**Kick-off: robotic camera pedestal for news studios**

Firms that fit out unmanned news studios want a pedestal they can tie into their own control desks. It sets a PTZ camera and its prompter to each presenter's eye level and turns both together. We plan 120 a year.

**Load.** 25 kg on the pan unit, including everything that holds camera and prompter. The camera weighs 5.3 kg, has 1/4-20 and 3/8-16 threads 42 mm apart, and its lens sits 216 mm above its base. The 19 inch prompter monitor weighs 3.6 kg and has a VESA 100 mount. Each needs power and SDI video.

**Movement.**
- Lens at 1,350 mm or lower for seated presenters, with at least 1,050 mm of travel above its lowest position.
- Any change of height within 60 s; three full runs up and down an hour.
- Pan at least 300 degrees each way, at 25 degrees/s or more.

**Moving it about.** One person rolls it by hand over level studio floors with loose cables, and through a 1,050 mm doorway. Complete, it weighs no more than 60 kg. It should not tip when tilted 10 degrees, at any height.

**Safety and supply.** 230 V mains, at most 350 W. Commands come by Ethernet. Presenters sit within reach, so it must not trap fingers. A stop button at the desk must cut the pedestal's own motion, and the load must stay up without power.

**Our means.** We have the usual machine shop, sheet-metal and welding bays, printing, assembly and electronics benches. Regular suppliers do castings, forgings, mouldings, extrusions, gears, springs, circuit boards and finishing.

# The design

**What the lens height asks of the column**

The camera puts the lens 216 above its base. Pan unit, platform and camera together put it 412 above the top of the column. A single telescoping stage with 1,050 of travel and 150 of overlap needs a 1,200 tube. Standing 15 off the floor, it would put the lowered lens at about 1,630, against a limit of 1,350. Two stages of 525 fit in tubes of about 750. The lens then runs from 1,191 to 2,241.

The tubes are square, 70, 60 and 50, with 2 mm walls. Round tubes would need keys to take the pan drive's reaction; square ones take it on their flats. A 40 N push at the raised lens puts about 38 N m into the inner tube at its joint, or 6 MPa. Strength is therefore not the issue; play in the joints is.

**Guides without play in ordinary tube**

Precision tube still varies by some tenths and has a weld bead inside. Each joint has eight acetal pads at the foot of the moving tube and eight acetal tongues at the mouth around it, all beside the seam. Each lies on shim rings chosen for the two tubes as measured. At full height, pads and tongues stand 205.5 apart in the lower joint and 198.5 in the upper. The same push loads a pair of lower tongues with 40 x 1,478 / 205.5 + 40 = 328 N. On two shim rings of 58 mm² each, that is 2.8 MPa.

**One motor for two stages**

Two motors would need synchronising and a power lead into the middle tube. A bought telescopic screw set does it with one. A fixed right-hand Tr12 x 10 screw stands inside a turning left-hand hollow Tr20 x 10 screw, so each turn lifts 10 in each stage.

The moving load is 25 kg of payload, about 8 kg of pan unit, housing and motor, and some 7 kg of column: 40 kg, or 392 N. The worm gearmotor gives 3 N m at 170 rpm. Through 36 and 56 teeth at 94%, and screws assumed 50% efficient, that is 3 x 56/36 x 0.94 x 0.5 x 2π / 0.020 = 690 N, at 36 mm/s.

A lead of 10 can run back under load, so the gearmotor has a wrap spring brake that needs no power. The motor lies beside the column in a flat milled housing, where it adds no height and can be changed through the lid. Spur gears carry its torque over the tube mouths.

**Fingers at the tube mouths**

On the way down, the housing closes over the mouths of the tubes. Four safety edges surround the opening in one monitored loop, which blocks downward drive when pressed or broken. The last 200 of descent runs at 10 mm/s. A full descent takes 850/36 + 200/10 = 44 s, and a full rise 29 s. Three of each an hour come to 219 s, or 6%, inside the motor's 10% duty.

**Turning the picture smoothly**

With a worm gear, 0.1 degree of play would shift the aim by 5 mm at 3 m. A hollow strain wave reducer of 100 to 1 avoids that, and its output bearing carries the payload directly. A 0.1 N m servo drives it through a 16 to 58 tooth belt, 362 to 1 in all. At 1,800 rpm the pan turns at 30 degrees/s.

After friction, about 8 N m is left. A 25 kg load at a mean radius of 0.25 m has 1.6 kg m²; reaching 30 degrees/s in half a second takes 1.6 N m. A floating stop ring allows more than 350 degrees each way.

Looped leads would twist through 700 degrees in a 15 mm bore. A capsule slip ring carries power, bus and two SDI lines instead.

**Balancing the prompter**

Monitor and glass hang in front of the pan axis and pull with about 14 N m. Four steel bars behind it, some 6 kg centred 232 back, give 13.7 N m. Hood and arms stay unbalanced, and the reducer's bearing has to take that; the maker's rating for tilting moment is still to be checked against it.

**A dolly that fits the door**

Four casters rock on an uneven floor; three don't. They stand 610 from the column, for the sake of the raised camera. When two wheels have swung inward, the line between them passes 610/2 - 35 = 270 from the column, and the rig's overhang takes 9 of that. Fully raised, the centre of mass lies about 1,380 up, so it tips at 261/1,380, or 10.7 degrees. Casters at 500 would give only 8.5, and a stroke of 1,200 would leave just 10.0.

Rolled forward, the dolly is 1,136 wide. It therefore goes through a door sideways, where it measures at most 1.5 x 610 + 2 x 43 = 1,001 from guard knob to guard knob. The track locks hold the wheels in either direction. Moulded skirts 4 off the floor push cables aside.

The legs are 30 x 40 x 2.5 aluminium tube, clamped between two hubs. With half the machine's weight on one wheel, 270 N acts 525 beyond the outer post hole. The drilled section there sees at most 142 N m, or about 61 MPa. All three legs are rigid, so the dolly doesn't fold.

The column's weight rests on a ledge in the lower hub through two liners. Set screws only take out the play.

**How 120 a year shapes the pieces**

- The hubs are sand-cast A356: their ribs would leave most of a solid block as chips. They carry 2 degrees of draft, and only the seats, faces and holes are machined.
- Platform, housing and yoke are milled 6061; drum and cap are turned. None needs a tool of its own.
- Control box and hood are cut and folded from 5052 sheet, the hood 1 thick.
- The cable guards are the only mouldings, in PA6.
- The column's three guide tubes are sawn and welded to laser-cut plates.

**Power, signals and stop**

A 24 V, 400 W supply and the controller sit in a box strapped to the column. One coiled cable follows the lift. The desk's button drops two relays in series in the motor supply; the camera stays live and is told to stop.

**Assembly and service**

The dolly is built first. The screw unit goes into the inner tube, then the middle and outer tubes slide on from below once their shims are chosen. Housing, gears and riser follow, and the column drops into the hubs. Pan unit, platform, weights, monitor, camera and hood go on in that order. The lid slides out sideways under the drum, and the glass slides out at the front once its ten strip screws are out.

**Check against the brief**

- Payload 25 kg: not shown yet. 690 N against 392 N leaves 298 N for friction in the tightly shimmed guides, which the sum leaves out; that friction and the screw efficiency have to be measured, and the reducer's rating for tilting moment checked, before release. The prompter and camera rig uses about 23 kg of it.
- Lens height and travel: met, 1,191 and 1,050.
- Height change within 60 s: met if friction stays within those 298 N, 29 s up and 44 s down. Three runs an hour: met, 6% duty.
- Pan range and speed: met, 350 degrees each way and 30 degrees/s.
- Doorway: met, at most 1,001 when rolled through sideways. Loose cables: the skirts should push them aside; to be tested, together with the push that one person needs to roll it.
- Mass: about 55 kg estimated, with wiring; to be weighed.
- Tilt of 10 degrees: met lowered, at about 21 degrees. At full height 10.7 is calculated, without ballast, but on an estimated centre of mass; that has to be found on the finished machine, and the tilt tested. If it lies above 261 / tan 10° = 1,480, the casters must move out. An angle of 10.7 degrees leaves little in hand when raised, so the pedestal must be lowered before it is rolled.
- Power: the supply takes 230 V. Behind it, 13.1 A x 24 V = 314 W at peak. Staying under 350 W at the mains needs 90% efficiency; to be tested.
- Camera and monitor mounts, power, video and Ethernet: met, with 1/4-20 and 3/8-16 screws 42 apart, VESA 100 holes, a 24 V feed and an SDI line for each, and an RJ45 socket.
- Finger protection: provided by the safety edges and slow descent; to be tested.
- Desk stop and holding without power: provided by the relays and the wrap spring; to be tested under full load.

design.py (build123d, millimetres) builds the pieces and their assembly, and ends with product, the parts list, where each made piece names the folder of its shop programs. Its other words: bodies: what moves as one, the first standing still; joins: how the copies of a body hold; joints: a tree, each at 0 in the pose drawn; stops: copies that meet at the end of a range; couples: gears, screws, belts and cables; followers: pushed along until they touch; rolls: how it runs on the floor; cables: drawn only; order: each copy with the way it comes from, and how far; show: about six seconds of the product at work; along: threaded on before the wire is fixed; pushed: stays until it is moved on; yearly: how many are made in a year; spec: the ratings, loads, sizes and flows of such a product; drives: what moves each axis; tools: tool points with their payload; unit: two parts of one bought reducer or screw. Part 1 of 4:

FILE: design.py
"""Robotic camera pedestal: dolly, two-stage lifting column, pan unit, and the prompter and PTZ camera that it carries."""

import functools
import math

from build123d import *


# ---- Screws: ISO metric coarse
PITCH = {3: 0.5, 4: 0.7, 5: 0.8, 6: 1.0, 8: 1.25, 12: 1.75}
CLEAR = {3: 3.4, 4: 4.5, 5: 5.5, 6: 6.6, 8: 9.0, 12: 12.5}
CAP_HEAD = {3: 5.5, 4: 7, 5: 8.5, 6: 10, 8: 13}
BUTTON_HEAD = {3: 5.7, 4: 7.6, 5: 9.5, 6: 10.5}
COUNTERBORE = {3: 6.2, 5: 10, 6: 11, 8: 14}
WASHER = {4: (9, 4.3, 0.8), 5: (10, 5.3, 1), 8: (16, 8.4, 1.6)}  # outside, bore, thickness, ISO 7089
SUNK_HEAD = 2.24  # times the thread's diameter, ISO 10642
CLINCH = {3: (4.2, 6.3, 1.5), 5: (6.4, 8.7, 2)}  # shank, body, height
EDGE = 0.4  # lead-in on turned edges and milled seats

# ---- Dolly
LEG_ANGLES = (180, 300, 60)
LEG_W, LEG_H, LEG_WALL, LEG_ROUND = 30, 40, 2.5, 3
LEG_Z, LEG_FROM, LEG_TO = 172, 70, 620
LEG_HOLE_R, LEG_HOLE_D = 405, 5.5
LEG_POSTS = (86, 120)
POST_D, POST_R = 12, 70
HUB_REACH, HUB_ARM, HUB_BELLY, HUB_DRAFT = 148, 28, 103, 2
HUB_Z = LEG_Z + LEG_H
HUB_PLATE, HUB_H, HUB_WINDOW = 9, 36, 84
HUB_CONE = [(0, 8), (99, 8), (72, 18), (63, 24), (62, HUB_H), (0, HUB_H)]
# Ribs, section by section: radius, half width at the foot, half width at the crown, height
FIXED_RIB = [(50, 31, 17, 48), (100, 30, 19, 30), (144, 25, 17, 13)]
BOXED_RIB = [(50, 27, 19, 56), (100, 27, 20, 44), (145, 25, 20, 27)]
LOWER_PLATE, LOWER_H, LOWER_BOSS, SPOT_FACE = 10, 38, 57, 1.5
CHEEK_FROM, CHEEK_TO, CHEEK_W, CHEEK_SCREWS, CHEEK_NOSE = 100, 146, 12, (112, 136), (14, 3.5)
CHEEK_Y = LEG_W / 2 + 0.1 + CHEEK_W / 2
COLLAR_R, COLLAR_H = 60, 30
COLLAR_Z = HUB_Z + HUB_H
COLLAR_SCREWS = [(49, -18), (18, 49), (-49, 18), (-18, -49)]
LINER_W, LINER_H, LINER_T, LINER_SCREW_UP = 60, 137, 5, 35  # screwed to the column between the pads' tracks
LEDGE_H, WINDOW_LEAD, SEAT_ROUND = 4, 1, 4.5  # the liners stand on a ledge in the lower hub
LINER_Z = LEG_Z - LOWER_H + LEDGE_H + LINER_H / 2
LINER_SIDES = (0, 90)
LOWER_CLAMP, UPPER_CLAMP = 10.5, COLLAR_H / 2  # heights of the set screws above the foot of the boss and of the collar
PLUG_L, PLUG_PLAY, END_CAP, END_CAP_TOP, END_RIB = 60, 0.4, 6, 2, 8
CASTER_R, TRAIL, WHEEL_D, WHEEL_W = 610, 35, 125, 30
CASTER_TURNS = (180, 0, 0)
PLATE_T, PLATE_NOSE, PLATE_TAIL, PLATE_SPAN, PLATE_SCREW, PLATE_ROUND = 16, 36, 30, 21, -38, 4
PLATE_Z = LEG_Z - PLATE_T
STEM_L, CROWN_R, CROWN_TOP, CROWN_FOOT, FORK_HALF = 35, 35, 152.5, 141, 23
TRACK_R, TRACK_TRAVEL, TRACK_BODY, TRACK_THREAD = 25, 12, 18, 17
TRACK_LIFTS = (0, TRACK_TRAVEL, TRACK_TRAVEL)
PEDAL_PIVOT, PEDAL_SWING, PEDAL_W, SHOE_R, FORK_RIVET = (46, 141), 14, 34, 4, (27, 132)
GUARD_L, GUARD_W, GUARD_ROUND, GUARD_WALL, GUARD_Z, SKIRT_H, EAR_H = 144, 60, 28, 4.5, 4, 38, 110
GUARD_DRAFT, GUARD_SLOT, GUARD_KNOB_D, GUARD_KNOB_H = 0.6, 16, 50, 13
AXLE_BOSS = 51.7  # passes between the ears over the whole slot; the knob draws them in onto it

# ---- Column
STROKE, OVERRUN, LEAD = 1050, 3, 10
STAGE = STROKE / 2 + OVERRUN
OUTER, MIDDLE, INNER, TUBE_WALL = 70, 60, 50, 2  # square precision tube, EN 10305-5: size within 0.4, wall within 0.2, seam to the front with a bead of up to 0.8 inside
TUBE_PLAY = 1  # what goes round the outer tube has this room for its tolerance and paint
TUBE_ROUND = {OUTER: 3, MIDDLE: 3, INNER: 3}  # EN 10305-5: 1.5 walls at most
TUBE_ROUND_LEAST = TUBE_WALL  # what goes round a tube clears corners as tight as this
CORNER_RELIEF = 1  # milled corners round a tube run this far past their sides
FOOT_Z, BOTTOM_T, BUFFER_T, FOOT_PLATE_T, HEAD_PLATE_T = 15, 4, 1.5, 3, 4
OUTER_Z = FOOT_Z + BOTTOM_T
FOOT_PLATE_Z = OUTER_Z + BUFFER_T
MIDDLE_Z = FOOT_PLATE_Z + FOOT_PLATE_T
INNER_Z = 24
OUTER_TOP, MIDDLE_TOP, HEAD_Z = 772, 774, 776
# Each stage runs on eight pads at its foot and eight tongues at the mouth round it, all beside the seam. Each lies flat on a pack of shim rings,
# 0.4 to 1.6 thick in steps of 0.05, which is chosen for the two tubes as measured, from no play to 0.03 tight
GUIDE_GAP, GUIDE_INSET = (OUTER - MIDDLE) / 2 - TUBE_WALL, 12  # from the corners of the tube that is guided
SHIM_D, SHIM_BORE, SHIM_T, SHIM_SEAT = 10, 5.1, 1, 0.3  # DIN 988, 5 x 10
PAD_D, PAD_LEAD, PAD_PEG, PAD_PEG_L, PAD_PEG_FIT = 12, 0.5, 5, 2.3, 0.1
PAD_T, PAD_Z = GUIDE_GAP - SHIM_T, {MIDDLE: 31, INNER: 40}
WIPER_LIP, WIPER_INSET, WIPER_ROUND, WIPER_SPLIT, WIPER_DEPTH, WIPER_LEAD, WELD_ROOM = 2, 0.3, 3.5, 1, 16, 0.6, 1.8
TONGUE_W, TONGUE_T = 13, PAD_T + SHIM_SEAT
WIPER_SCREW_DOWN, WIPER_SCREW_SUNK, WIPER_SCREW_L = 9, 0.1, 4
SEAM_R, SEAM_DEPTH = 10, 1.5  # grooves in the blocks that pass along the inner tube
QUARTERS = (0, 90, 180, 270)
SOLID_SCREW_D, HOLLOW_SCREW_D, HOLLOW_BORE, TONGUE = 12, 20, 14, 8
LOWER_NUT_TOP, UPPER_NUT_Z, NUT_FLANGE, UPPER_NUT_D, UPPER_NUT_H = 50, 138, 5, 28, 35
NUT_SOCKET_D, NUT_SOCKET_H, NUT_R, NUT_PIN_D, NUT_PIN_L = 17, 8, 13, 3, 6
CARRIER_Z = UPPER_NUT_Z + NUT_FLANGE
LOAD_Z = UPPER_NUT_Z + UPPER_NUT_H
SLIDER_Z, SLIDER_H, SLIDER_BORE, SLIDER_SEAT = LOAD_Z + STAGE, 26, 17, 12
SLIDER_PIN, SLIDER_PIN_L = 6, 20  # its ends lie 1 under the slider's flats
LIMIT_MAGNET = (18, 10)  # N42, north up
HEX, DRIVE_BORE, DRIVE_WALL, DRIVE_Z, DRIVE_TOP = 22, 22.3, 1.5, 175, 742
LOAD_D, LOAD_WALL, LOAD_TOP, LOAD_SOCKET = 35, 1.5, 752, 8
STEADY_D, STEADY_FLATS, STEADY_H = LOAD_D - 2 * LOAD_WALL - 0.4, DRIVE_BORE + 2 * DRIVE_WALL + 0.2, 10
BLOCK, BLOCK_ROUND = INNER - 2 * TUBE_WALL - 1.2, 4  # the tightest tube has a bore of 45.3
FOOT_BLOCK, FOOT_BLOCK_H = 43, 12
FOOT_BEARING, HEAD_BEARING = (20, 23.8, 32, 7), (12, 15.8, 24, 6)  # bore, inner ring, outside, width: 6804 and 6901
FOOT_SCREWS = [(x, y) for x in (-16.5, 16.5) for y in (-16.5, 16.5)]
BLOCK_SCREWS = [(17.5, 0), (0, 17.5), (-17.5, 0), (0, -17.5)]
HEAD_BLOCK_Z = LOAD_TOP - LOAD_SOCKET
SENSOR_D, SENSOR_L, SENSOR_SEAT = 6, 40, 10
UPPER_SENSOR, LOWER_SENSOR = (15.5, 15.5), (15.5, -15.5)
# Both limit switches hang tip down, with their Hall element 3.5 above the tip. The magnet passes abreast of each with 10 to 14 mT,
# and holds it open with 5 mT or more at the stop; it trips 24 of lift before the lower stop and 28 before the upper
UPPER_SENSOR_Z, LOWER_SENSOR_Z = HEAD_BLOCK_Z + SENSOR_SEAT - SENSOR_L, LOAD_Z + 22
CARRIER_TOP = LOWER_SENSOR_Z + SENSOR_SEAT
LEAD_SLOT, LEAD_SLOT_FROM, LEAD_CORNER, SENSOR_LEAD_D = 6.5, 12, 16.5, 2.5  # the slots pass an XH plug; the lower switch's lead lies in a cut corner of the head block
STUB_Z, STUB_HEX, STUB_PIN = 728, 14, 7
BEARING_Z = HEAD_Z - 2 * HEAD_BEARING[3]
MODULE, TEETH, PINION_TEETH, BACKLASH = 1.25, 56, 36, 0.1  # the lift gear; the idler and the motor's gear
GEAR_HUB, GEAR_FACE, GEAR_BORE, GEAR_SEAT = 5, 6, 10, 7.6
IDLER_AT, MOTOR_ANGLE = (-MODULE * (TEETH + PINION_TEETH) / 2, 0), 253  # the motor lies at this angle from the idler
IDLER_LIP, IDLER_HUB_D, IDLER_PRESS, IDLER_BOSS_D, IDLER_COLLAR_D, IDLER_PILOT = 1.5, 30, 0.01, 22, 16, (10, 7)
IDLER_H = HEAD_BEARING[3] + IDLER_LIP
IDLER_Z = HEAD_Z + GEAR_HUB + GEAR_FACE - IDLER_H
KEY_W, KEY_L, KEY_SUNK, KEY_AT = 3, 7, 1.8, 0.2  # DIN 6885, form B
HEAD_HOLE, HEAD_PLATE_X, HEAD_PLATE_HALF = 20.5, (-40, 58), 52
HEAD_PINS, HEAD_PIN_L = [(0, -44), (0, 44)], 16  # they locate the housing, and with it the idler, on the head plate
# The lift motor lies across the front of the housing. It is changed through the lid: with the two front side blocks and its gear off
# and its three screws out, it lifts off its pilot, slides 32 forward from under the drum, and comes straight up
GEARBOX_D, GEARBOX_FOOT, GEARBOX_PILOT, GEARBOX_CIRCLE = 56, 2, (20, 1.5), 21
WORM_CENTRES, WORM_UP = 25, 22
GEARMOTOR_RUN = [(22, -20, 46), (42, 26, 5), (41.8, 31, 67), (36, 98, 14)]  # worm, flange, motor and encoder: diameter, start and length from the output shaft

# ---- Flat housing
CASE_L, CASE_W, CASE_CORNER, CASE_ROUND, CASE_WALL = 375, 170, 30, 2, 4
CASE_Z, CASE_H, LID_T = 738, 50, 4
BEVEL_IN, BEVEL_H = 8, 14
LID_Z = CASE_Z + CASE_H
WELL, WELL_ROUND, WELL_BLOCK = OUTER + 3, 6.5, (81, 104)
WELL_GUARD, WELL_GUARD_T = (146, 154), 3
WELL_GUARD_SCREWS = [(x, y) for x in (-67, 67) for y in (-70, 70)]
SAFETY_W, SAFETY_H, SAFETY_L, SAFETY_GAP = 10, 12, 95, 0.5  # four straight safety edges round the guard's hole, each running on past the end of the next
SAFETY_LEAD, SAFETY_LEAD_D, SAFETY_BUSH_BORE, SAFETY_LINK_R = (54, -55.5), 10, 3.5, 7.5  # the hole passes an XH plug
SIDE_BLOCKS = [(x, side) for x in (-124, 18) for side in (-1, 1)]
END_BLOCKS = [(side, y) for side in (-1, 1) for y in (-42, 42)]
SIDE_REACH, END_REACH, LID_BLOCK_W, LID_BLOCK_H, WALL_SCREW_DOWN = 18, 7, 14, 23, 17
CATCH_D, CATCH_H, CATCH_L, CATCH_HEAD = 5.5, LID_T + 0.1, 6, (8.5, 2.4)  # shoulder screw DIN 923 M4
LID_HOLES, LID_HOLE_D = [(155, -55), (155, 55)], 4
SERVICE_AT = (131, 772)
PEDAL_SOCKETS = [(110, -64), (128, -64)]
CASE_GLAND, CASE_EARTH, VIDEO_SOCKETS = (88, 60), (125, 54), [(140, 60), (158, 60)]
BNC_D, BNC_PITCH = 9.525, 0.794  # 3/8-32 UNEF
LIFT_BOARD, LIFT_BOARD_X, LIFT_BOARD_HOLES, BOSS_H = (108, 84), 110, (98, 74), 8
LIFT_PLUGS = {"column": (-22, -6), "motor": (0, 36), "encoder": (27, 36), "pan": (-41, -8), "payload": (-41, 8), "service": (34, -35),
              "upper limit": (-49, 20), "lower limit": (-49, -20), "pedal up": (0, -36), "pedal down": (18, -36), "edge": (-37, -30)}
BOARD_T = 1.6
RISER_Z, RISER_R, RISER_BORE, RISER_BOLT_SEAT = HEAD_Z + HEAD_PLATE_T, 56, 39, 24
LID_SLOT, INSERT_FROM = 2 * RISER_R + 0.8, 20  # the lid draws off sideways under the drum
BOLT_CIRCLE, RISER_BOLT_ANGLE, PAN_BOLT_ANGLE = 48, 65, 30
CABLE_WAY_R, CABLE_WAY_W, CABLE_WAY_ANGLE, CABLE_SLOT_H = 47, 13, 12, 24  # 13 x 33: it passes a five-way XH plug beside the other leads
CLIP_T, CLIP_W, CLIP_REACH, LEAD_D = 1.2, 10, 8, 4  # nylon P-clip
CLIP_AT, CLIP_D = (62, 40), 2 * LEAD_D  # under the platform

# ---- Pan unit
DRUM_Z, DRUM_R, DRUM_BORE, DRUM_H, DECK_T, DECK_R, DECK_H = 815, 80, 75, 55, 8, 77.3, 68
DECK_Z = DRUM_Z + DECK_H
BASE_T, DRUM_SEAT, SPIGOT_H, DRUM_SCREW_UP = 12, 76.5, 3, 6
DRUM_SCREW_ANGLES = (13, 103, 193, 283)
DRUM_SOCKET_ANGLE, DRUM_SOCKET_UP = -25, 24
TRIM_H = 6
CAP_Z, CAP_H, CAP_SKIRT = 877, 34, 77.8
CAP_TOP = CAP_Z + CAP_H
REDUCER_BODY, REDUCER_FLANGE, REDUCER_FLANGE_T, REDUCER_OUT, REDUCER_IN, REDUCER_RATIO = 64, 84, 7, 20, -35.5, 100
FLANGE_CIRCLE, OUTPUT_CIRCLE, INPUT_CIRCLE, OUTPUT_D, INPUT_D = 37, 20, 12.75, 54, 32
CAP_CEILING = DECK_Z + REDUCER_OUT - CAP_Z
CAP_RIB, CAP_RIB_FOOT, CAP_LUG_FOOT, CAP_LUG_W = (43, 54), 12.5, 9.5, 5
STOP_R, STOP_TIP, STOP_RING_R, STOP_RING_T, STOP_TAB, STOP_PIN_D = 58, 61, 49, 6, 4, 4
HOME_AT = (0, -68)
BELT_PITCH, BELT_W, BELT_LAND, BELT_BACK, BIG_TEETH, SMALL_TEETH, BELT_CENTRES = 3, 6, 0.38, 0.8, 58, 16, 53.2  # HTD 3M, 225 long
GROOVE_R, GROOVE_DEPTH, PULLEY_W, PULLEY_RIM = 0.95, 1.28, 7, 1.5
PULLEY_Z = DECK_Z + REDUCER_IN - PULLEY_W
BELT_Z = PULLEY_Z + PULLEY_W / 2
SPACER_H, MOTOR_PLATE_T, PAN_MOTOR_D = 20, 3, 40
PAN_MOTOR_Z = DECK_Z - DECK_T - SPACER_H
MOTOR_POSTS = [(-28, 52), (28, 52)]
PAN_MOTOR_SCREWS = [(0, 13), (-11.3, -6.5), (11.3, -6.5)]
GUIDE_D, GUIDE_WALL, GUIDE_L = 17, 1, 79
SLIP_D, SLIP_L, SLIP_FLANGE, SLIP_FLANGE_T, SLIP_CIRCLE, ROTOR_D, ROTOR_TOP = 22, 28, 44, 2.4, 17.5, 8, 10  # capsule slip ring
BUSH_H, BUSH_GRIP = 5, 0.3
PAN_BOARD, PAN_BOARD_Y, PAN_BOARD_HOLES, PAN_BOARD_UP = (82, 42), -39, (60, 34), 4
PAN_PLUGS = {"supply": (29, -4), "socket": (36.5, 3), "motor": (-29.5, 1), "encoder": (-36.5, -4), "home": (0, -16.5)}
FOOT_BOLTS = [(x, y) for x in (-34.3, 34.3) for y in (-34.3, 34.3)]

# ---- Control box
BOX_W, BOX_D, BOX_H, BOX_Z, BOX_BACK, SHEET, SHEET_R = 167, 77, 168, 506, -49, 1.5, 2
BOX_RETURN, COVER_SCREW_X, COVER_SCREW_IN = 22, 67, 12
STRAP_HEIGHTS, STRAP_W, STRAP_T, STRAP_SPAN, STRAP_SCREW, STRAP_GAP = (16, 128), 20, 1.5, 116, 48, 0.4
SADDLE_SEAT, SADDLE_PIN_OUT = 14.5, 1.5
INLET_AT, STOP_SOCKET_AT, NETWORK_AT = (-47, -38), (42, -38), (66, -38)
INLET_CUT, RJ45_CUT, RJ45_SCREWS = (27.5, 47.5), (14, 16), 13.5  # IEC 60320 C14, RJ45
DSUB_CUT, DSUB_HOLE, DSUB_SPAN, DSUB_FLANGE, DSUB_NOSE = (11.2, 19.8), 3.2, 25, (12.5, 30.8, 1), (7.9, 16.3, 6)  # DE-9, IEC 60807-3, mounted from the front
JACK_D, JACK_PITCH, JACK_FLATS, JACK_H, JACK_STUD, JACK_NUT_H = 2.845, 0.635, 4.75, 5, 8, 1.6  # its jack posts, 4-40 UNC
SUPPLY, SUPPLY_UP, SUPPLY_HOLES, TERMINAL_STEP = (86, 43, 130), 72, (60, 70), (14, 22)
MAIN_BOARD, MAIN_BOARD_HOLES, STANDOFF_H = (140, 84), (128, 72), 50
MAIN_PLUGS = {"supply": (55, -22), "column": (61, 2), "stop": (16, 35), "network": (-12, 42)}
JACK_PEG_D, JACK_PEGS, JACK_PEGS_IN = 3.25, 11.43, 10.14  # RJ45 jack
POWER_PEG_D, POWER_PEG_OUT, POWER_PEG_ALONG = 1.8, 5.62, {2: 3.48, 6: 8.18}  # Mega-Fit sockets
BOX_GLAND, BOX_STUDS, COVER_STUD = (66, SUPPLY_UP), [(-68, 146), (0, 152)], (-22, 126)
TAG_T, TOOTHED_T, TAG_TURNS = 0.8, 0.5, [(-90,), (180, -20, 20), (0,), (180,)]  # the tags on each earth point
EARTH_PAD = 12  # masked round each earth point, so that the toothed washer bites bare metal
VENT_Y, VENT_UP, VENT_W, VENT_H, VENT_SCREWS = -42, 59, 42, 102, (32, 88)
ROSETTES, ROSETTE_PITCH, ROSETTE_R, ROSETTE_HOLE = 4, 24, 7, 5
VENT_SLOT, VENT_PITCH, VENT_COUNT = (12, 4), (16, 9), (2, 12)
COIL_AT, COIL_R, COIL_PITCH, COIL_TURNS, COIL_D = (36, 72, 520), 27, 9.5, 17, 9

# ---- Platform, prompter and camera
FOOT_SIZE, FOOT_BOLT_SEAT, FOOT_HOLLOW = 90, 18, (52, 82)
FOOT_SOCKET_X, FOOT_VIDEO_UP, FOOT_POWER_UP = 9.5, 12, 31  # in the foot's far wall, for camera and monitor
PLATFORM_Z, PLATFORM_T, PLATFORM_X, PLATFORM_HALF = 954, 10, (-83, 175), 100
PLATFORM_SCREWS = [(x, y) for x in (-36, 36) for y in (-20, 20)]
SLED_X, SLED_HALF, SLED_T, SLED_LIP = (-48, 122), 110, 8, 14
SLED_Z = PLATFORM_Z + PLATFORM_T
SLED_STOP, SLED_TRAVEL, SLED_NOTCH, STOP_SLOT = (88, 60), 12, (14, 44), 8  # the plate is set backward from here
DOVETAIL_ANGLE, DOVETAIL_LAND, DOVETAIL_PLAY = 60, 2, 0.3
CAMERA_SCREW_D, CAMERA_SCREW_H, CAMERA_SCREW_L = 16, 4, 10
LEVER_X, LEVER_DOWN, LEVER_L, LEVER_W, LEVER_T, LEVER_HOLE, LEVER_STUD = 37, 6, 23, 10, 8, 5, 20
BAR_D, BAR_H, BAR_HALF = 33, 23, 178
BAR_X, BAR_Z = PLATFORM_X[0] + BAR_D / 2, PLATFORM_Z - BAR_H
BAR_SCREWS = (-85, -30, 30, 85)
YOKE_T, YOKE_LEG, YOKE_DROP, YOKE_SCREW, KNOB_Y = 12, 24, 49, 52, -124
DOWEL_D, DOWEL_DOWN = 10, 8
YOKE_X = PLATFORM_X[0] - YOKE_T
STUD_M, STUD_L, STUD_RELIEF = 5, 9, 2
VESA, VESA_X = 100, -275  # VESA MIS-D 100
ARM_Z, ARM_L, ARM_W, ARM_T = 838, 250, 20, 15
ARM_HEEL, ARM_NECK, ARM_CRANK, ARM_SINK = 15, 12, (21, 25, 40), 6  # cranked to pass 25 over the drum's socket and 34 outside it
MONITOR_X, MONITOR_BOW, MONITOR_HALF, MONITOR_T, MONITOR_PAN = (-456, -125), 19, 212, 25, (268, 364, 24)
SCREEN, TALLY = (301, 376), (46, 53, 13)
MONITOR_Z = ARM_Z + ARM_T
ROD_D, ROD_Y, ROD_L, ROD_SUNK, ROD_RING, CABLE_POST_UP = 15, 153, 207, 14, (27, 1), 98
ROD_Z = PLATFORM_Z - ROD_SUNK
CLAMP_R, CLAMP_H, CLAMP_Z, CLAMP_SCREW_Y, CLAMP_SCREWS = 13, 54, 1075, 146, (17, 37)
HOOD_X, HOOD_Z, HOOD_T, HOOD_R, HOOD_BLEND, HOOD_DEPTH = -105, 1000, 1, 1.5, 6, 299
HOOD_ARCH = [(60, 301), (128, 289), (160, 262)]  # half width and height at the back
HOOD_BROW, HOOD_TIP, HOOD_CHIN, HOOD_FACET, HOOD_TAB = (313, 389), 366, 19, 8, 24
HOOD_BREAK, HOOD_LONG_EDGE = 0.2, 20  # its cut edges are broken with a brush, and those over this length are drawn so
HOOD_LIP, LIP_FROM, LIP_SHORT = 20, 22, 42  # the glass lies on these lips
HOOD_SCREWS = [(side * y, z) for side in (-1, 1) for y, z in ((CLAMP_SCREW_Y, 30), (CLAMP_SCREW_Y, 225), (35, 287))]
FRAME_T, FRAME_INSET, WINDOW, WINDOW_UP, WINDOW_ROUND, WINDOW_REBATE = 22, 3, (228, 208), 158, 30, (7, 1.5)
FRAME_POCKET, FRAME_POCKET_Y, FRAME_POCKET_DEPTH = (27, 44), 139.5, 8
GLASS_T, GLASS_FROM, GLASS_TO, GLASS_INSET = 3, 36, 429, 13
EDGING_T, EDGING_W, EDGING_SQUEEZE, EDGING_FROM, EDGING_L, LEDGE_PAD_L = 1, 8, 0.15, 45, 390, 18  # rubber channel on the glass's sides and at its four corners
GLASS_BED = EDGING_T - EDGING_SQUEEZE
STRIP_T, STRIP_INSET, STRIP_LEDGE, STRIP_HOOK, STRIP_ROUND = 7, 5, 6, 42, 3.5  # a strip on each lip clamps the glass; its lower hook carries it, and the upper shuts it in
STRIP_SCREWS = [(45 + 96 * k, 8.5) for k in range(5)]  # along the hood's edge and in from it
WEIGHT_AF, WEIGHT_L, WEIGHTS, WEIGHT_SLOPE = 38, 160, 4, 30
WEIGHT_BOLTS, WEIGHT_SINK, WEIGHT_THREAD = (-50, 30), 8.5, 18  # each weight is turned end for end and bolted to the one before
WEIGHT_SEAT = (166.5, 919.5)  # middle of the face that the first weight bears on
BRACKET_X, BRACKET_HALF, BRACKET_SCREWS = 135, 60, [(155, -22), (155, 22)]
CAMERA_X, CAMERA_R, CAMERA_REAR, CAMERA_BASE_H, CAMERA_FOOT = -2, 102, 109, 61, 2
CAMERA_PANEL, CAMERA_PANEL_AT = (52, 18), (59, 16)
CAMERA_Z = SLED_Z + SLED_T
CAMERA_THREADS = [(0, 6.35, 1.27), (42, 9.525, 1.5875)]  # 1/4-20 and 3/8-16 UNC
LENS_Z, TILT_X, LENS_REACH = 1188, -6, 96
CAMERA_ARM_R, CAMERA_ARM_Y, TILT_COVER_R, TILT_COVER_T = 38, 77, 56, 12

UP, DOWN = (Align.CENTER, Align.CENTER, Align.MIN), (Align.CENTER, Align.CENTER, Align.MAX)
CUT = Mode.SUBTRACT


# ---- Places and features

def facing(at, way):
    """A place whose z axis points along way."""
    return Plane(at, z_dir=way).location


def on_top(points, z):
    return [Pos(x, y, z) for x, y in points]


def beneath(points, z):
    return [Pos(x, y, z) * Rot(180, 0, 0) for x, y in points]


def polar(radius, angle):
    return radius * math.cos(math.radians(angle)), radius * math.sin(math.radians(angle))


def ring_of(radius, count):
    return [polar(radius, 360 * k / count) for k in range(count)]


def around(radius, z, angles):
    """Places on a wall round the z axis, looking outward."""
    return [Rot(0, 0, angle) * Pos(radius, 0, z) * Rot(0, 90, 0) for angle in angles]


def corners(size, x=0, y=0):
    return [(x + i * size[0] / 2, y + j * size[1] / 2) for i in (-1, 1) for j in (-1, 1)]


def drilled(places, d, depth):
    with Locations(*places):
        Cylinder(d / 2, depth, align=DOWN, mode=CUT)


def tapped(places, m, depth):
    """A blind thread; the core hole goes three pitches deeper."""
    drilled(places, m, depth)
    drilled(places, m - PITCH[m], depth + 3 * PITCH[m])


def counterbored(places, m, sink, depth):
    drilled(places, CLEAR[m], depth)
    drilled(places, COUNTERBORE[m], sink)


def countersunk(places, m, depth):
    drilled(places, CLEAR[m], depth)
    with Locations(*places):
        Cone(m / 2, SUNK_HEAD * m / 2, (SUNK_HEAD - 1) * m / 2, align=DOWN, mode=CUT)


def pad(size, z, height, r=0, at=(0, 0), mode=Mode.ADD, plane=Plane.XY):
    """A rectangle with corner radius r, extruded from z."""
    with BuildSketch(plane.offset(z)) as outline:
        with Locations(at):
            RectangleRounded(*size, r) if r else Rectangle(*size)
    extrude(outline.sketch, amount=height, dir=plane.z_dir, mode=mode)


def disc(d, z, height, at=(0, 0), mode=Mode.ADD):
    with Locations((*at, z)):
        Cylinder(d / 2, height, align=UP, mode=mode)


def hexagon(flats, z, height, mode=Mode.ADD):
    with BuildSketch(Plane.XY.offset(z)) as outline:
        RegularPolygon(flats / 2, 6, major_radius=False, rotation=30)
    extrude(outline.sketch, amount=height, mode=mode)


def eased(profile, size=EDGE):
    """A half section, listed anticlockwise as (r, z), with its square outside corners chamfered."""
    out = []
    for before, corner, after in zip(profile[-1:] + profile, profile, profile[1:] + profile[:1]):
        a, b = Vector(corner) - Vector(before), Vector(after) - Vector(corner)
        if corner[0] > 0 and a.normalized().cross(b.normalized()).Z > 0.99 and min(a.length, b.length) > 2.2 * size:
            out += [tuple(Vector(corner) - a.normalized() * size)[:2], tuple(Vector(corner) + b.normalized() * size)[:2]]
        else:
            out.append(corner)
    return out


def turned(profile, mode=Mode.ADD):
    with BuildSketch(Plane.XZ) as section:
        Polygon(*profile, align=None)
    revolve(section.sketch, Axis.Z, mode=mode)


def sleeve(outside, bore, length):
    return [(bore / 2, 0), (outside / 2, 0), (outside / 2, length), (bore / 2, length)]


def lead_in(piece, radius, z):
    """Chamfers the mouth of a round seat."""
    chamfer([e for e in piece.edges().filter_by(GeomType.CIRCLE) if abs(e.radius - radius) < 1e-3 and abs(e.arc_center.Z - z) < 1e-3], EDGE)


def corner_reliefs(size, r, z, height, middle=0, count=4):
    """Clears a square window, milled with radius r, for the corners of a tube; the front near corner comes first."""
    span = size - 2 * (r - CORNER_RELIEF)
    for point in corners((span, span), middle, middle)[:count]:
        disc(2 * r, z, height, point, CUT)


# ---- Dolly

HUB_POSTS = [polar(r, a) for a in LEG_ANGLES for r in LEG_POSTS] + [polar(POST_R, a + 60) for a in LEG_ANGLES]
CHEEK_POINTS = [(-r, side * CHEEK_Y) for side in (-1, 1) for r in CHEEK_SCREWS]
LINER_POINTS = [(-LINER_SCREW_UP, 0), (LINER_SCREW_UP, 0)]
CLAMP_WINDOW = OUTER + LINER_T + TUBE_PLAY


def column_window(size, far_corner):
    """A square whose two near sides bear on the column."""
    with BuildSketch() as window:
        with Locations((-OUTER / 2, -OUTER / 2)):
            Rectangle(size, size, align=Align.MIN)
        *near, far = window.vertices().sort_by(Axis((0, 0, 0), (1, 1, 0)))
        fillet(near, SEAT_ROUND)
        fillet(window.vertices().sort_by_distance(far)[0], far_corner)
    return window.sketch


def hub_outline():
    with BuildSketch() as outline:
        Polygon(*[Vector(HUB_REACH, y).rotate(Axis.Z, a) for a in sorted(LEG_ANGLES) for y in (-HUB_ARM, HUB_ARM)], align=None)
        fillet(outline.vertices(), 6)
        Circle(HUB_BELLY)
    return outline.sketch


def rib_section(angle, lean, radius, foot, crown, height):
    out = Vector(1, 0).rotate(Axis.Z, angle)
    with BuildSketch(Plane(out * radius, x_dir=out.rotate(Axis.Z, 90), z_dir=out + Vector(0, 0, math.tan(math.radians(lean))))) as section:
        Polygon((-foot, 6), (foot, 6), (crown, height), (-crown, height), align=None)
        fillet(section.vertices().group_by(Axis.Y)[-1], 6)
    return section.sketch


@functools.cache
def upper_hub_casting():
    with BuildPart() as hub:
        extrude(hub_outline(), amount=HUB_PLATE, taper=HUB_DRAFT)
        turned(HUB_CONE)
        for angle, rib in zip(LEG_ANGLES, (FIXED_RIB, BOXED_RIB, BOXED_RIB)):
            loft([rib_section(angle, lean * HUB_DRAFT, *row) for lean, row in zip((-1, 0, 1), rib)], ruled=True)
        with BuildSketch():
            RectangleRounded(HUB_WINDOW, HUB_WINDOW, 8)
        extrude(amount=2 * HUB_H, taper=-HUB_DRAFT, mode=CUT)
    return hub.part


def make_upper_hub():
    with BuildPart() as hub:
        add(upper_hub_casting())
        disc(2 * COLLAR_R + 0.4, HUB_H, COLLAR_H, mode=CUT)  # the three ribs centre the collar
        tapped(beneath(HUB_POSTS, 0), 6, 13.1)
        drilled(beneath(COLLAR_SCREWS, 0), CLEAR[5], HUB_H)
    return hub.part


@functools.cache
def lower_hub_casting():
    with BuildPart() as plate:
        extrude(hub_outline(), amount=LOWER_PLATE, taper=HUB_DRAFT)
    with BuildPart() as hub:
        add(plate.part, rotation=(180, 0, 0))
        turned([(0, -LOWER_H), (LOWER_BOSS - 2, -LOWER_H), (LOWER_BOSS, 2 - LOWER_H), (LOWER_BOSS + 1, -LOWER_PLATE - 3), (LOWER_BOSS + 5, 1 - LOWER_PLATE), (0, 1 - LOWER_PLATE)])
    return hub.part


def make_lower_hub():
    with BuildPart() as hub:
        add(lower_hub_casting())
        extrude(column_window(CLAMP_WINDOW, 10), amount=LEDGE_H - LOWER_H, mode=CUT)
        extrude(column_window(OUTER + TUBE_PLAY, SEAT_ROUND), amount=-LOWER_H, mode=CUT)
        corner_reliefs(OUTER + TUBE_PLAY, SEAT_ROUND, -LOWER_H, LOWER_H, TUBE_PLAY / 2)
        chamfer(hub.faces().sort_by(Axis.Z)[-1].inner_wires()[0].edges(), WINDOW_LEAD)
        counterbored(beneath(HUB_POSTS, -LOWER_PLATE), 6, SPOT_FACE, LOWER_PLATE)
        counterbored(beneath(CHEEK_POINTS, -LOWER_PLATE), 5, SPOT_FACE, LOWER_PLATE)
        drilled(around(LOWER_BOSS + 2, LOWER_CLAMP - LOWER_H, LINER_SIDES), 8, LOWER_BOSS - OUTER / 2)
    return hub.part


HUB_POST = [(CLEAR[6] / 2, 0), *eased(sleeve(POST_D, CLEAR[6], LEG_H))[2:-2], (CLEAR[6] / 2, LEG_H)]


def make_hub_post():
    with BuildPart() as post:
        turned(HUB_POST)
    return post.part


def make_hub_cheek():
    middle, end, (nose, taper) = (CHEEK_FROM + CHEEK_TO) / 2, (CHEEK_TO - CHEEK_FROM) / 2, CHEEK_NOSE
    with BuildPart() as cheek:
        with BuildSketch() as outline:
            half = [(end, CHEEK_W / 2 - taper), (end - nose, CHEEK_W / 2), (-end, CHEEK_W / 2)]
            Polygon(*half, *[(x, -y) for x, y in half[::-1]], align=None)
            fillet(outline.vertices().group_by(Axis.X)[0], 3)
        extrude(amount=LEG_H)
        tapped(beneath([(middle - r, 0) for r in CHEEK_SCREWS], 0), 5, 13)
    return cheek.part


COLUMN_COLLAR = [(25, 0), (COLLAR_R - EDGE, 0), (COLLAR_R, EDGE), (COLLAR_R, COLLAR_H - 2), (COLLAR_R - 2, COLLAR_H), (25, COLLAR_H)]


def make_column_collar():
    with BuildPart() as collar:
        turned(COLUMN_COLLAR)
        extrude(column_window(CLAMP_WINDOW, 10), amount=COLLAR_H, mode=CUT)
        corner_reliefs(OUTER, SEAT_ROUND, 0, COLLAR_H, count=1)
        chamfer(collar.faces().sort_by(Axis.Z)[-1].inner_wires()[0].edges(), WINDOW_LEAD)
        tapped(beneath(COLLAR_SCREWS, 0), 5, 11)
        drilled(around(COLLAR_R, UPPER_CLAMP, LINER_SIDES), 8, COLLAR_R - OUTER / 2)
    return collar.part


def make_clamp_liner():
    with BuildPart() as liner:
        pad((LINER_H, LINER_W), 0, LINER_T, 2)
        countersunk(on_top(LINER_POINTS, LINER_T), 4, LINER_T)
    return liner.part


def make_leg():
    with BuildPart() as leg:
        pad((LEG_W, LEG_H), 0, LEG_TO - LEG_FROM, LEG_ROUND, plane=Plane.YZ)
        pad((LEG_W - 2 * LEG_WALL, LEG_H - 2 * LEG_WALL), 0, LEG_TO - LEG_FROM, LEG_ROUND - LEG_WALL, mode=CUT, plane=Plane.YZ)
        drilled(beneath([(r - LEG_FROM, 0) for r in LEG_POSTS], -LEG_H / 2), POST_D + 0.2, LEG_H)
        drilled(beneath([(CASTER_R - LEG_FROM, 0)], -LEG_H / 2), CLEAR[12], LEG_WALL)
        drilled(beneath([(CASTER_R + PLATE_SCREW - LEG_FROM, 0)], -LEG_H / 2), CLEAR[6], LEG_WALL)
        drilled([Pos(LEG_HOLE_R - LEG_FROM, 0, LEG_H / 2)], LEG_HOLE_D, LEG_WALL)
    return leg.part


def make_leg_end_block():
    floor = LEG_WALL - LEG_H / 2
    with BuildPart() as block:
        pad((LEG_W, LEG_H), 0, END_CAP, LEG_ROUND, plane=Plane.YZ)
        for side in (-1, 1):  # the cap slopes on both sides of its rib
            with BuildSketch(Plane.XZ.offset(side * END_RIB / 2)):
                Polygon((END_CAP, -LEG_H / 2), (END_CAP, LEG_H / 2), (END_CAP_TOP, LEG_H / 2), align=None)
            extrude(amount=side * LEG_W, mode=CUT)
        pad((LEG_W - 2 * LEG_WALL - PLUG_PLAY, LEG_H - 2 * LEG_WALL - PLUG_PLAY), -PLUG_L, PLUG_L, 2, (0, -PLUG_PLAY / 2), plane=Plane.YZ)
        tapped(beneath([(CASTER_R - LEG_TO, 0)], floor), 12, 20)
        tapped(beneath([(CASTER_R + PLATE_SCREW - LEG_TO, 0)], floor), 6, 11)
    return block.part


def make_caster_plate():
    with BuildPart() as plate:
        with BuildSketch():
            lean = math.degrees(math.asin((PLATE_NOSE - PLATE_TAIL) / PLATE_SPAN))
            nose, tail = polar(PLATE_NOSE, 90 + lean), polar(PLATE_TAIL, 90 + lean)
            with BuildLine():
                front = ThreePointArc((nose[0], -nose[1]), (PLATE_NOSE, 0), nose)
                back = ThreePointArc((tail[0] - PLATE_SPAN, tail[1]), (-PLATE_SPAN - PLATE_TAIL, 0), (tail[0] - PLATE_SPAN, -tail[1]))
                Line(front @ 1, back @ 0)
                Line(back @ 1, front @ 0)
            make_face()
        extrude(amount=PLATE_T)
        fillet(plate.edges().filter_by(Plane.XY), PLATE_ROUND)
        drilled([Pos(0, 0, PLATE_T)], CLEAR[12], PLATE_T)
        counterbored(beneath([(PLATE_SCREW, 0)], 0), 6, 7, PLATE_T)
        drilled([Pos(TRACK_R, 0, PLATE_T)], 8, PLATE_T)  # M8 x 1
    return plate.part


def guard_hollow():
    with BuildPart() as hollow:
        with BuildSketch():
            RectangleRounded(GUARD_L - 2 * GUARD_WALL, GUARD_W - 2 * GUARD_WALL, GUARD_ROUND - GUARD_WALL)
        extrude(amount=EAR_H, taper=-GUARD_DRAFT)
    return hollow.part


def guard_slot():
    with BuildSketch(Plane.XZ) as slot:
        with Locations((0, WHEEL_D / 2 - GUARD_Z - 6)):
            SlotCenterToCenter(GUARD_SLOT, CLEAR[8], rotation=90)
    return slot.sketch


def make_cable_guard():
    with BuildPart() as guard:
        pad((GUARD_L, GUARD_W), 0, SKIRT_H, GUARD_ROUND)
        with BuildSketch(Plane.XZ) as ear:
            Polygon((-44, 0), (44, 0), (44, SKIRT_H), (36, SKIRT_H + 4), (24, EAR_H), (-24, EAR_H), (-36, SKIRT_H + 4), (-44, SKIRT_H), align=None)
            fillet(ear.vertices().filter_by_position(Axis.Y, SKIRT_H + 1, EAR_H), 9)
        extrude(amount=GUARD_W / 2, both=True)
        add(guard_hollow(), mode=CUT)
        extrude(guard_slot(), amount=GUARD_W, both=True, mode=CUT)
    return guard.part


def make_caster_stem():
    with BuildPart() as stem:
        turned([(0, CROWN_FOOT - 6), (14, CROWN_FOOT - 6), (14, CROWN_FOOT - 2), (10, CROWN_FOOT - 2), (10, CROWN_TOP), (0, CROWN_TOP)])
        hexagon(32, CROWN_TOP, PLATE_Z - CROWN_TOP)
        disc(12, PLATE_Z, STEM_L)
    return stem.part


def make_caster_fork():
    with BuildPart() as fork:
        with BuildSketch(Plane.XY.offset(CROWN_FOOT)):
            RectangleRounded(2 * CROWN_R, 2 * CROWN_R, CROWN_R - 0.5)
        for z, back, front, r in ((124, -32, 46, 20), (85, -16, 54, 6), (48, 20, 50, 4)):
            with BuildSketch(Plane.XY.offset(z)):
                with Locations(((back + front) / 2, 0)):
                    RectangleRounded(front - back, 2 * FORK_HALF, r)
        loft(ruled=True)
        disc(2 * CROWN_R + 1, CROWN_FOOT, CROWN_TOP - CROWN_FOOT)
        pad((34, 2 * FORK_HALF + 6), 127, 23, 4, (39, 0))
        with Locations(Pos(TRAIL, 0, WHEEL_D / 2) * Rot(90, 0, 0)):
            Cylinder(WHEEL_D / 2 + 3, WHEEL_W + 4, mode=CUT)
            Cylinder(7, AXLE_BOSS)
            Cylinder(4.1, 2 * GUARD_W, mode=CUT)
        pad((30, PEDAL_W + 0.6), 118, 40, at=(52, 0), mode=CUT)
        with Locations(*[Pos(x, 0, z) * Rot(90, 0, 0) for x, z in (PEDAL_PIVOT, FORK_RIVET)]):
            Cylinder(3, 2 * FORK_HALF + 8)
        turned([(0, CROWN_FOOT - 6.5), (14.2, CROWN_FOOT - 6.5), (14.2, CROWN_FOOT - 1.9), (10.1, CROWN_FOOT - 1.9), (10.1, CROWN_TOP), (0, CROWN_TOP)], CUT)
        drilled(on_top(ring_of(TRACK_R, 12), CROWN_TOP), 5.2, 11)  # every 30 degrees, to lock the wheels forward or sideways
    return fork.part


def make_caster_wheel():
    r, half = WHEEL_D / 2, WHEEL_W / 2
    with BuildPart() as wheel:
        with BuildSketch(Plane.XZ) as section:
            web = [(7.05, half + 1.8), (14, half + 1.8), (18, half - 6), (42, half - 6), (46, half), (r, half)]
            Polygon(*[(x, -z) for x, z in web], *web[::-1], align=None)
            fillet(section.vertices().group_by(Axis.X)[-1], 10)
        revolve(axis=Axis.Z)
    return wheel.part


def make_caster_pedal():
    pressed = Vector(TRAIL, WHEEL_D / 2) + Vector(*polar(WHEEL_D / 2 + SHOE_R, 66)) - Vector(PEDAL_PIVOT)
    shoe = pressed.rotate(Axis.Z, PEDAL_SWING)
    with BuildPart() as pedal:
        with BuildSketch(Plane.XZ):
            Polygon((-9, 0), (-9, 8), (4, 8), (12, 11), (58, 11), (58, 9), (26, -1), (shoe.X + 3, shoe.Y + 2), (shoe.X - 3, shoe.Y + 1), (0, -7), (-5, -5), align=None)
            with Locations(shoe):
                Circle(SHOE_R)
            Circle(3.05, mode=CUT)
        extrude(amount=PEDAL_W / 2, both=True)
        with Locations((44, 0, 11)):  # tread
            with GridLocations(6, 0, 5, 1):
                Box(2, PEDAL_W - 6, 2)
        with BuildSketch(Plane.XZ):  # release tab
            Polygon((8, 8), (24, 8), (20, 18), (16, 18), align=None)
        extrude(amount=PEDAL_W / 4, both=True)
    return pedal.part


def make_guard_knob():
    with BuildPart() as knob:
        disc(GUARD_KNOB_D, 0, GUARD_KNOB_H)
        fillet(knob.edges().filter_by(GeomType.CIRCLE), 3.5)
        drilled(beneath([(0, 0)], 0), 8, GUARD_KNOB_H - 1.5)
    return knob.part


def make_track_lock_body():
    with BuildPart() as body:
        disc(8, -TRACK_THREAD, TRACK_THREAD)
        hexagon(10, 0, 5)
        disc(9, 5, TRACK_BODY - 5)
        disc(5.1, -TRACK_THREAD, TRACK_THREAD + TRACK_BODY, mode=CUT)
    return body.part


def make_track_lock_pin():
    tip = -TRACK_THREAD - TRACK_TRAVEL
    with BuildPart() as pin:
        turned(eased([(0, tip), (2.5, tip), (2.5, TRACK_BODY), (5, TRACK_BODY), (5, TRACK_BODY + 4), (8, TRACK_BODY + 7), (8, TRACK_BODY + 12), (0, TRACK_BODY + 12)], 0.8))
    return pin.part


# ---- Column

RISER_BOLTS, PAN_BOLTS = (corners(polar(2 * BOLT_CIRCLE, angle)) for angle in (RISER_BOLT_ANGLE, PAN_BOLT_ANGLE))
MOTOR_AT = tuple(a + b for a, b in zip(IDLER_AT, polar(MODULE * PINION_TEETH, MOTOR_ANGLE)))
GEARBOX_SCREWS = [polar(GEARBOX_CIRCLE, angle) for angle in (60, 180, 300)]
GEARMOTOR_SCREWS = [(MOTOR_AT[0] + x, MOTOR_AT[1] + y) for x, y in GEARBOX_SCREWS]
FLOOR_Z = CASE_Z + CASE_WALL


def guide_tube(size, length):
    pad((size, size), 0, length, TUBE_ROUND[size])
    pad((size - 2 * TUBE_WALL, size - 2 * TUBE_WALL), 0, length, TUBE_ROUND[size] - TUBE_WALL, mode=CUT)


def guides(size, out, z, sides=QUARTERS):
    """The places of a tube's guides, two on each face, this far out from the faces."""
    return [side * Pos(0, y) for side in around(size / 2 + out, z, sides) for y in (GUIDE_INSET - size / 2, size / 2 - GUIDE_INSET)]


def wiper_screws(inside, top):
    """Each passes through its shims and pegs a tongue."""
    return guides(inside, GUIDE_GAP + TUBE_WALL, top - WIPER_SCREW_DOWN)


def seam_grooves(size, height):
    for point in ring_of(size / 2 + SEAM_R - SEAM_DEPTH, 4):
        disc(2 * SEAM_R, 0, height, point, CUT)


def make_outer_tube():
    with BuildPart() as tube:
        guide_tube(OUTER, OUTER_TOP - OUTER_Z)
        drilled(wiper_screws(MIDDLE, OUTER_TOP - OUTER_Z), 3, TUBE_WALL)
        drilled([side * Pos(point) for side in around(OUTER / 2, LINER_Z - OUTER_Z, LINER_SIDES) for point in LINER_POINTS], 4, TUBE_WALL)
        drilled([facing((0, -OUTER / 2, BOX_Z + z - OUTER_Z), (0, -1, 0)) for z in STRAP_HEIGHTS], 4.5, TUBE_WALL)  # for the saddles' dowels, between the pads' tracks
    return tube.part


def make_middle_tube():
    with BuildPart() as tube:
        guide_tube(MIDDLE, MIDDLE_TOP - MIDDLE_Z)
        drilled(wiper_screws(INNER, MIDDLE_TOP - MIDDLE_Z), 3, TUBE_WALL)
        drilled(guides(MIDDLE, 0, PAD_Z[MIDDLE] - MIDDLE_Z), PAD_PEG, TUBE_WALL)
    return tube.part


def make_inner_tube():
    with BuildPart() as tube:
        guide_tube(INNER, HEAD_Z - INNER_Z)
        drilled(guides(INNER, 0, PAD_Z[INNER] - INNER_Z), PAD_PEG, TUBE_WALL)
    return tube.part


def make_bottom_plate():
    with BuildPart() as plate:
        pad((OUTER, OUTER), 0, BOTTOM_T, TUBE_ROUND[OUTER])
        pad((SOLID_SCREW_D + 0.4, TONGUE + 0.2), 0, BOTTOM_T, 1, mode=CUT)
    return plate.part

def make_buffer():
    with BuildPart() as buffer:
        pad((MIDDLE - 4, MIDDLE - 4), 0, BUFFER_T, 6)
        disc(30, 0, BUFFER_T, mode=CUT)
    return buffer.part


def make_foot_plate():
    with BuildPart() as plate:
        pad((MIDDLE, MIDDLE), 0, FOOT_PLATE_T, TUBE_ROUND[MIDDLE])
        disc(FOOT_BEARING[2] - 3, 0, FOOT_PLATE_T, mode=CUT)
        countersunk(beneath(FOOT_SCREWS, 0), 3, FOOT_PLATE_T)
    return plate.part


def make_head_plate():
    front, back = HEAD_PLATE_X
    with BuildPart() as plate:
        with BuildSketch():
            with Locations(((front + back) / 2, 0)):
                RectangleRounded(back - front, 2 * HEAD_PLATE_HALF, 8)
            Circle(HEAD_HOLE / 2, mode=CUT)
            with Locations((back, 0)):  # the pan unit's leads are laid into this open notch
                RectangleRounded(2 * (back - CABLE_WAY_R) + CABLE_WAY_W, 2 * UPPER_SENSOR[1] + LEAD_SLOT, 2, mode=CUT)
            with Locations(*[((LEAD_SLOT_FROM + CABLE_WAY_R) / 2, y) for _, y in (UPPER_SENSOR, LOWER_SENSOR)]):  # the limit switches' leads lie in these
                SlotCenterToCenter(CABLE_WAY_R - LEAD_SLOT_FROM, LEAD_SLOT, mode=CUT)
        extrude(amount=HEAD_PLATE_T)
        drilled(on_top(RISER_BOLTS, HEAD_PLATE_T), CLEAR[6], HEAD_PLATE_T)
        drilled(on_top(HEAD_PINS, HEAD_PLATE_T), 4, HEAD_PLATE_T)
        countersunk(on_top(BLOCK_SCREWS, HEAD_PLATE_T), 4, HEAD_PLATE_T)
    return plate.part


PEG_R = (PAD_PEG + PAD_PEG_FIT) / 2
GLIDE_PAD = [(0, -PAD_PEG_L), (PEG_R - 0.2, -PAD_PEG_L), (PEG_R, 0.2 - PAD_PEG_L), (PEG_R, 0), (PAD_D / 2, 0), (PAD_D / 2, PAD_T - PAD_LEAD), (PAD_D / 2 - PAD_LEAD, PAD_T), (0, PAD_T)]


def make_glide_pad():
    with BuildPart() as glide:
        turned(GLIDE_PAD)
    return glide.part


def wiper_half(size, inside):
    """Lies on two faces of the tube that it guides, whatever that tube's size; the split between two halves takes up the difference."""
    with BuildPart() as half:
        with BuildSketch() as lip:
            RectangleRounded(size - 2 * WIPER_INSET, size - 2 * WIPER_INSET, TUBE_ROUND[size])
            RectangleRounded(inside, inside, WIPER_ROUND, mode=CUT)
            with Locations(Rot(0, 0, 45) * Pos(WIPER_SPLIT / 2 + size, 0)):
                Rectangle(2 * size, 2 * size, mode=Mode.INTERSECT)
        extrude(lip.sketch, amount=WIPER_LIP)
        corner_reliefs(inside, WIPER_ROUND, 0, WIPER_LIP)
        with Locations(*guides(inside, 0, -WIPER_DEPTH / 2, QUARTERS[:2])):
            Box(WIPER_DEPTH, TONGUE_W, TONGUE_T, align=UP)
        chamfer(half.edges().group_by(Axis.Z)[0], WIPER_LEAD)
        seats = guides(inside, TONGUE_T, -WIPER_SCREW_DOWN, QUARTERS[:2])
        drilled(seats, SHIM_D + 0.2, SHIM_SEAT)  # the shims are stuck into these with grease
        drilled(seats, 3.1, TONGUE_T)
    return half.part


def make_outer_wiper():
    return wiper_half(OUTER, MIDDLE)


def make_middle_wiper():
    with BuildPart() as wiper:
        add(wiper_half(MIDDLE, INNER))
        with BuildSketch(Plane.XY.offset(WIPER_LIP - WELD_ROOM)):  # clears the weld under the head plate
            RectangleRounded(INNER, INNER, TUBE_ROUND_LEAST)
        extrude(amount=WELD_ROOM, taper=-45, mode=CUT)
    return wiper.part


def make_foot_block():
    with BuildPart() as block:
        pad((FOOT_BLOCK, FOOT_BLOCK), 0, FOOT_BLOCK_H, BLOCK_ROUND)
        seam_grooves(FOOT_BLOCK, FOOT_BLOCK_H)
        disc(FOOT_BEARING[2] - 3, 0, FOOT_BLOCK_H, mode=CUT)
        disc(FOOT_BEARING[2], 0, FOOT_BEARING[3], mode=CUT)
        lead_in(block, FOOT_BEARING[2] / 2, 0)
        drilled(beneath(FOOT_SCREWS, 0), 3, FOOT_BLOCK_H)
    return block.part


def make_nut_carrier():
    height = CARRIER_TOP - CARRIER_Z
    with BuildPart() as carrier:
        pad((BLOCK, BLOCK), 0, height, BLOCK_ROUND)
        seam_grooves(BLOCK, height)
        disc(UPPER_NUT_D + 0.2, 0, height, mode=CUT)
        disc(LOAD_D + 0.1, LOAD_Z - CARRIER_Z, height, mode=CUT)
        lead_in(carrier, LOAD_D / 2 + 0.05, height)
        tapped(beneath(BLOCK_SCREWS, 0), 3, 9)
        drilled(on_top([LOWER_SENSOR], height), SENSOR_D + 0.1, SENSOR_SEAT)
    return carrier.part


def make_head_block():
    height = HEAD_Z - HEAD_BLOCK_Z
    with BuildPart() as block:
        with BuildSketch() as outline:
            Rectangle(BLOCK, BLOCK)
            chamfer(outline.vertices().sort_by_distance(LOWER_SENSOR)[0], LEAD_CORNER)
            fillet(outline.vertices(), BLOCK_ROUND)
        extrude(amount=height)
        seam_grooves(BLOCK, height)
        disc(HEAD_BEARING[2] - 3, 0, height, mode=CUT)
        disc(HEAD_BEARING[2], BEARING_Z - HEAD_BLOCK_Z, 2 * HEAD_BEARING[3], mode=CUT)
        disc(LOAD_D + 0.1, 0, LOAD_SOCKET, mode=CUT)
        lead_in(block, HEAD_BEARING[2] / 2, height)
        lead_in(block, LOAD_D / 2 + 0.05, 0)
        tapped(on_top(BLOCK_SCREWS, height), 4, 10)
        drilled(on_top([UPPER_SENSOR], height), SENSOR_D + 0.1, height)
    return block.part


def make_load_tube():
    with BuildPart() as tube:
        turned(sleeve(LOAD_D, LOAD_D - 2 * LOAD_WALL, LOAD_TOP - LOAD_Z))
    return tube.part


def make_drive_tube():
    flats = DRIVE_BORE + 2 * DRIVE_WALL
    with BuildPart() as tube:
        hexagon(flats, 0, DRIVE_TOP - DRIVE_Z)
        hexagon(DRIVE_BORE, 0, DRIVE_TOP - DRIVE_Z, CUT)
        drilled(around(flats / 2, STUB_Z + STUB_PIN - DRIVE_Z, [0]), 4, flats)
    return tube.part


STEADY_BORE = STEADY_FLATS - 0.2
STEADY_RING = [(STEADY_BORE / 2, 0), *eased(sleeve(STEADY_D, STEADY_BORE, STEADY_H))[2:-2], (STEADY_BORE / 2, STEADY_H)]


def make_steady_ring():
    """Runs in the load tube and keeps the drive tube's foot off the screw."""
    with BuildPart() as ring:
        turned(STEADY_RING)
        hexagon(STEADY_FLATS, 0, STEADY_H, CUT)
    return ring.part


def make_slider():
    with BuildPart() as slider:
        hexagon(HEX, 0, SLIDER_H)
        disc(SLIDER_BORE, 0, SLIDER_SEAT + 0.5, mode=CUT)
        lead_in(slider, SLIDER_BORE / 2, 0)
        drilled([Pos(0, 0, SLIDER_H)], LIMIT_MAGNET[0] + 0.1, LIMIT_MAGNET[1])
        drilled(around(HEX / 2, SLIDER_PIN, [0]), 4, HEX)
    return slider.part


def gear_seat(z):
    """Open keyseat and end thread of a shaft whose gear starts at z."""
    with BuildSketch(Plane.YZ.offset(GEAR_BORE / 2 - KEY_SUNK)) as seat:
        with Locations((0, z + KEY_AT + GEAR_SEAT / 2)):
            SlotCenterToCenter(GEAR_SEAT, KEY_W, rotation=90)
    extrude(seat.sketch, amount=KEY_W, mode=CUT)
    tapped([Pos(0, 0, z + GEAR_SEAT - 0.2)], 4, 8.5)


STUB_GEAR = HEAD_Z - STUB_Z
STUB_TOP = STUB_GEAR + GEAR_SEAT - 0.2
STUB_SHAFT = eased([(0, STUB_HEX), (HEX / 2 - 1, STUB_HEX), (7.5, STUB_HEX + 2), (7.5, BEARING_Z - STUB_Z), (HEAD_BEARING[0] / 2, BEARING_Z - STUB_Z), (HEAD_BEARING[0] / 2, STUB_GEAR - 0.2),
                    (GEAR_BORE / 2 - 0.01, STUB_GEAR - 0.2), (GEAR_BORE / 2 - 0.01, STUB_TOP), (0, STUB_TOP)], 0.3)


def make_stub_shaft():
    with BuildPart() as shaft:
        hexagon(HEX, 0, STUB_HEX)
        turned(STUB_SHAFT)
        gear_seat(STUB_GEAR)
        drilled(around(HEX / 2, STUB_PIN, [0]), 4, HEX)
    return shaft.part


def tip_radius(teeth):
    return MODULE * (teeth + 2) / 2


def gear_blank(teeth):
    tip, top = tip_radius(teeth), GEAR_HUB + GEAR_FACE
    return [(GEAR_BORE / 2, 0), (8, 0), (8, GEAR_HUB), (tip, GEAR_HUB), (tip, top), (7, top), (7, GEAR_SEAT), (GEAR_BORE / 2, GEAR_SEAT)]


KEYWAY_W, KEYWAY_TO = KEY_W + 0.04, GEAR_BORE / 2 + 1.4  # DIN 6885, D10
IDLER_SEAT, IDLER_TEETH_UP = (HEAD_BEARING[2] - IDLER_PRESS) / 2, IDLER_H - GEAR_FACE
IDLER_BLANK = [(IDLER_SEAT + EDGE, 0), (IDLER_HUB_D / 2, 0), (IDLER_HUB_D / 2, IDLER_TEETH_UP), (tip_radius(PINION_TEETH), IDLER_TEETH_UP), (tip_radius(PINION_TEETH), IDLER_H),
               (IDLER_SEAT - IDLER_LIP, IDLER_H), (IDLER_SEAT - IDLER_LIP, HEAD_BEARING[3]), (IDLER_SEAT, HEAD_BEARING[3]), (IDLER_SEAT, EDGE)]
IDLER_STUD = eased([(0, -IDLER_PILOT[1]), (IDLER_PILOT[0] / 2 - 0.015, -IDLER_PILOT[1]), (IDLER_PILOT[0] / 2 - 0.015, 0.2), (HEAD_BEARING[0] / 2, 0.2), (HEAD_BEARING[0] / 2, HEAD_BEARING[3]),
                    (IDLER_COLLAR_D / 2, HEAD_BEARING[3]), (IDLER_COLLAR_D / 2, IDLER_H), (0, IDLER_H)], 0.3)


def tooth_gap(teeth):
    """The gap between two involute teeth of 20 degrees, centred on +x."""
    pitch, root = MODULE * teeth / 2, MODULE * (teeth / 2 - 1.25)
    base = pitch * math.cos(math.radians(20))

    def flank(r, side):
        roll = math.acos(min(1, base / r))
        angle = (math.pi * MODULE / 4 + BACKLASH / 2) / pitch + math.tan(roll) - roll - math.tan(math.radians(20)) + math.radians(20)
        return r * math.cos(angle), side * r * math.sin(angle)

    with BuildSketch() as gap:
        with BuildLine():
            sides = [ThreePointArc(*[flank(r, side) for r in (root, pitch, tip_radius(teeth) + 0.2)]) for side in (-1, 1)]
            Line(sides[0] @ 0, sides[1] @ 0)
            Line(sides[0] @ 1, sides[1] @ 1)
        make_face()
    return gap.sketch


def gear_teeth(teeth, z):
    gap = tooth_gap(teeth)
    with BuildSketch(Plane.XY.offset(z)) as gaps:
        with PolarLocations(0, teeth, 180 / teeth):
            add(gap)
    extrude(gaps.sketch, amount=GEAR_FACE, mode=CUT)


def keyed_gear(teeth):
    with BuildPart() as gear:
        turned(gear_blank(teeth))
        gear_teeth(teeth, GEAR_HUB)
        pad((KEYWAY_TO, KEYWAY_W), 0, GEAR_SEAT, at=(KEYWAY_TO / 2, 0), mode=CUT)
    return gear.part


def make_lift_gear():
    return keyed_gear(TEETH)


def make_motor_gear():
    return keyed_gear(PINION_TEETH)


def make_idler_gear():
    with BuildPart() as gear:
        turned(IDLER_BLANK)
        gear_teeth(PINION_TEETH, IDLER_TEETH_UP)
    return gear.part


def make_idler_stud():
    with BuildPart() as stud:
        turned(IDLER_STUD)
        countersunk([Pos(0, 0, IDLER_H)], 5, IDLER_H + IDLER_PILOT[1])
    return stud.part


def make_key():
    with BuildPart() as key:
        pad((KEY_W, KEY_W), 0, KEY_L, at=(KEY_W / 2, 0))
    return key.part


def nut_pins(floor):
    """Two spring pins carry the torque from the hollow screw's plain end to the lower nut."""
    return around(NUT_R, floor + NUT_SOCKET_H / 2, (0, 180))
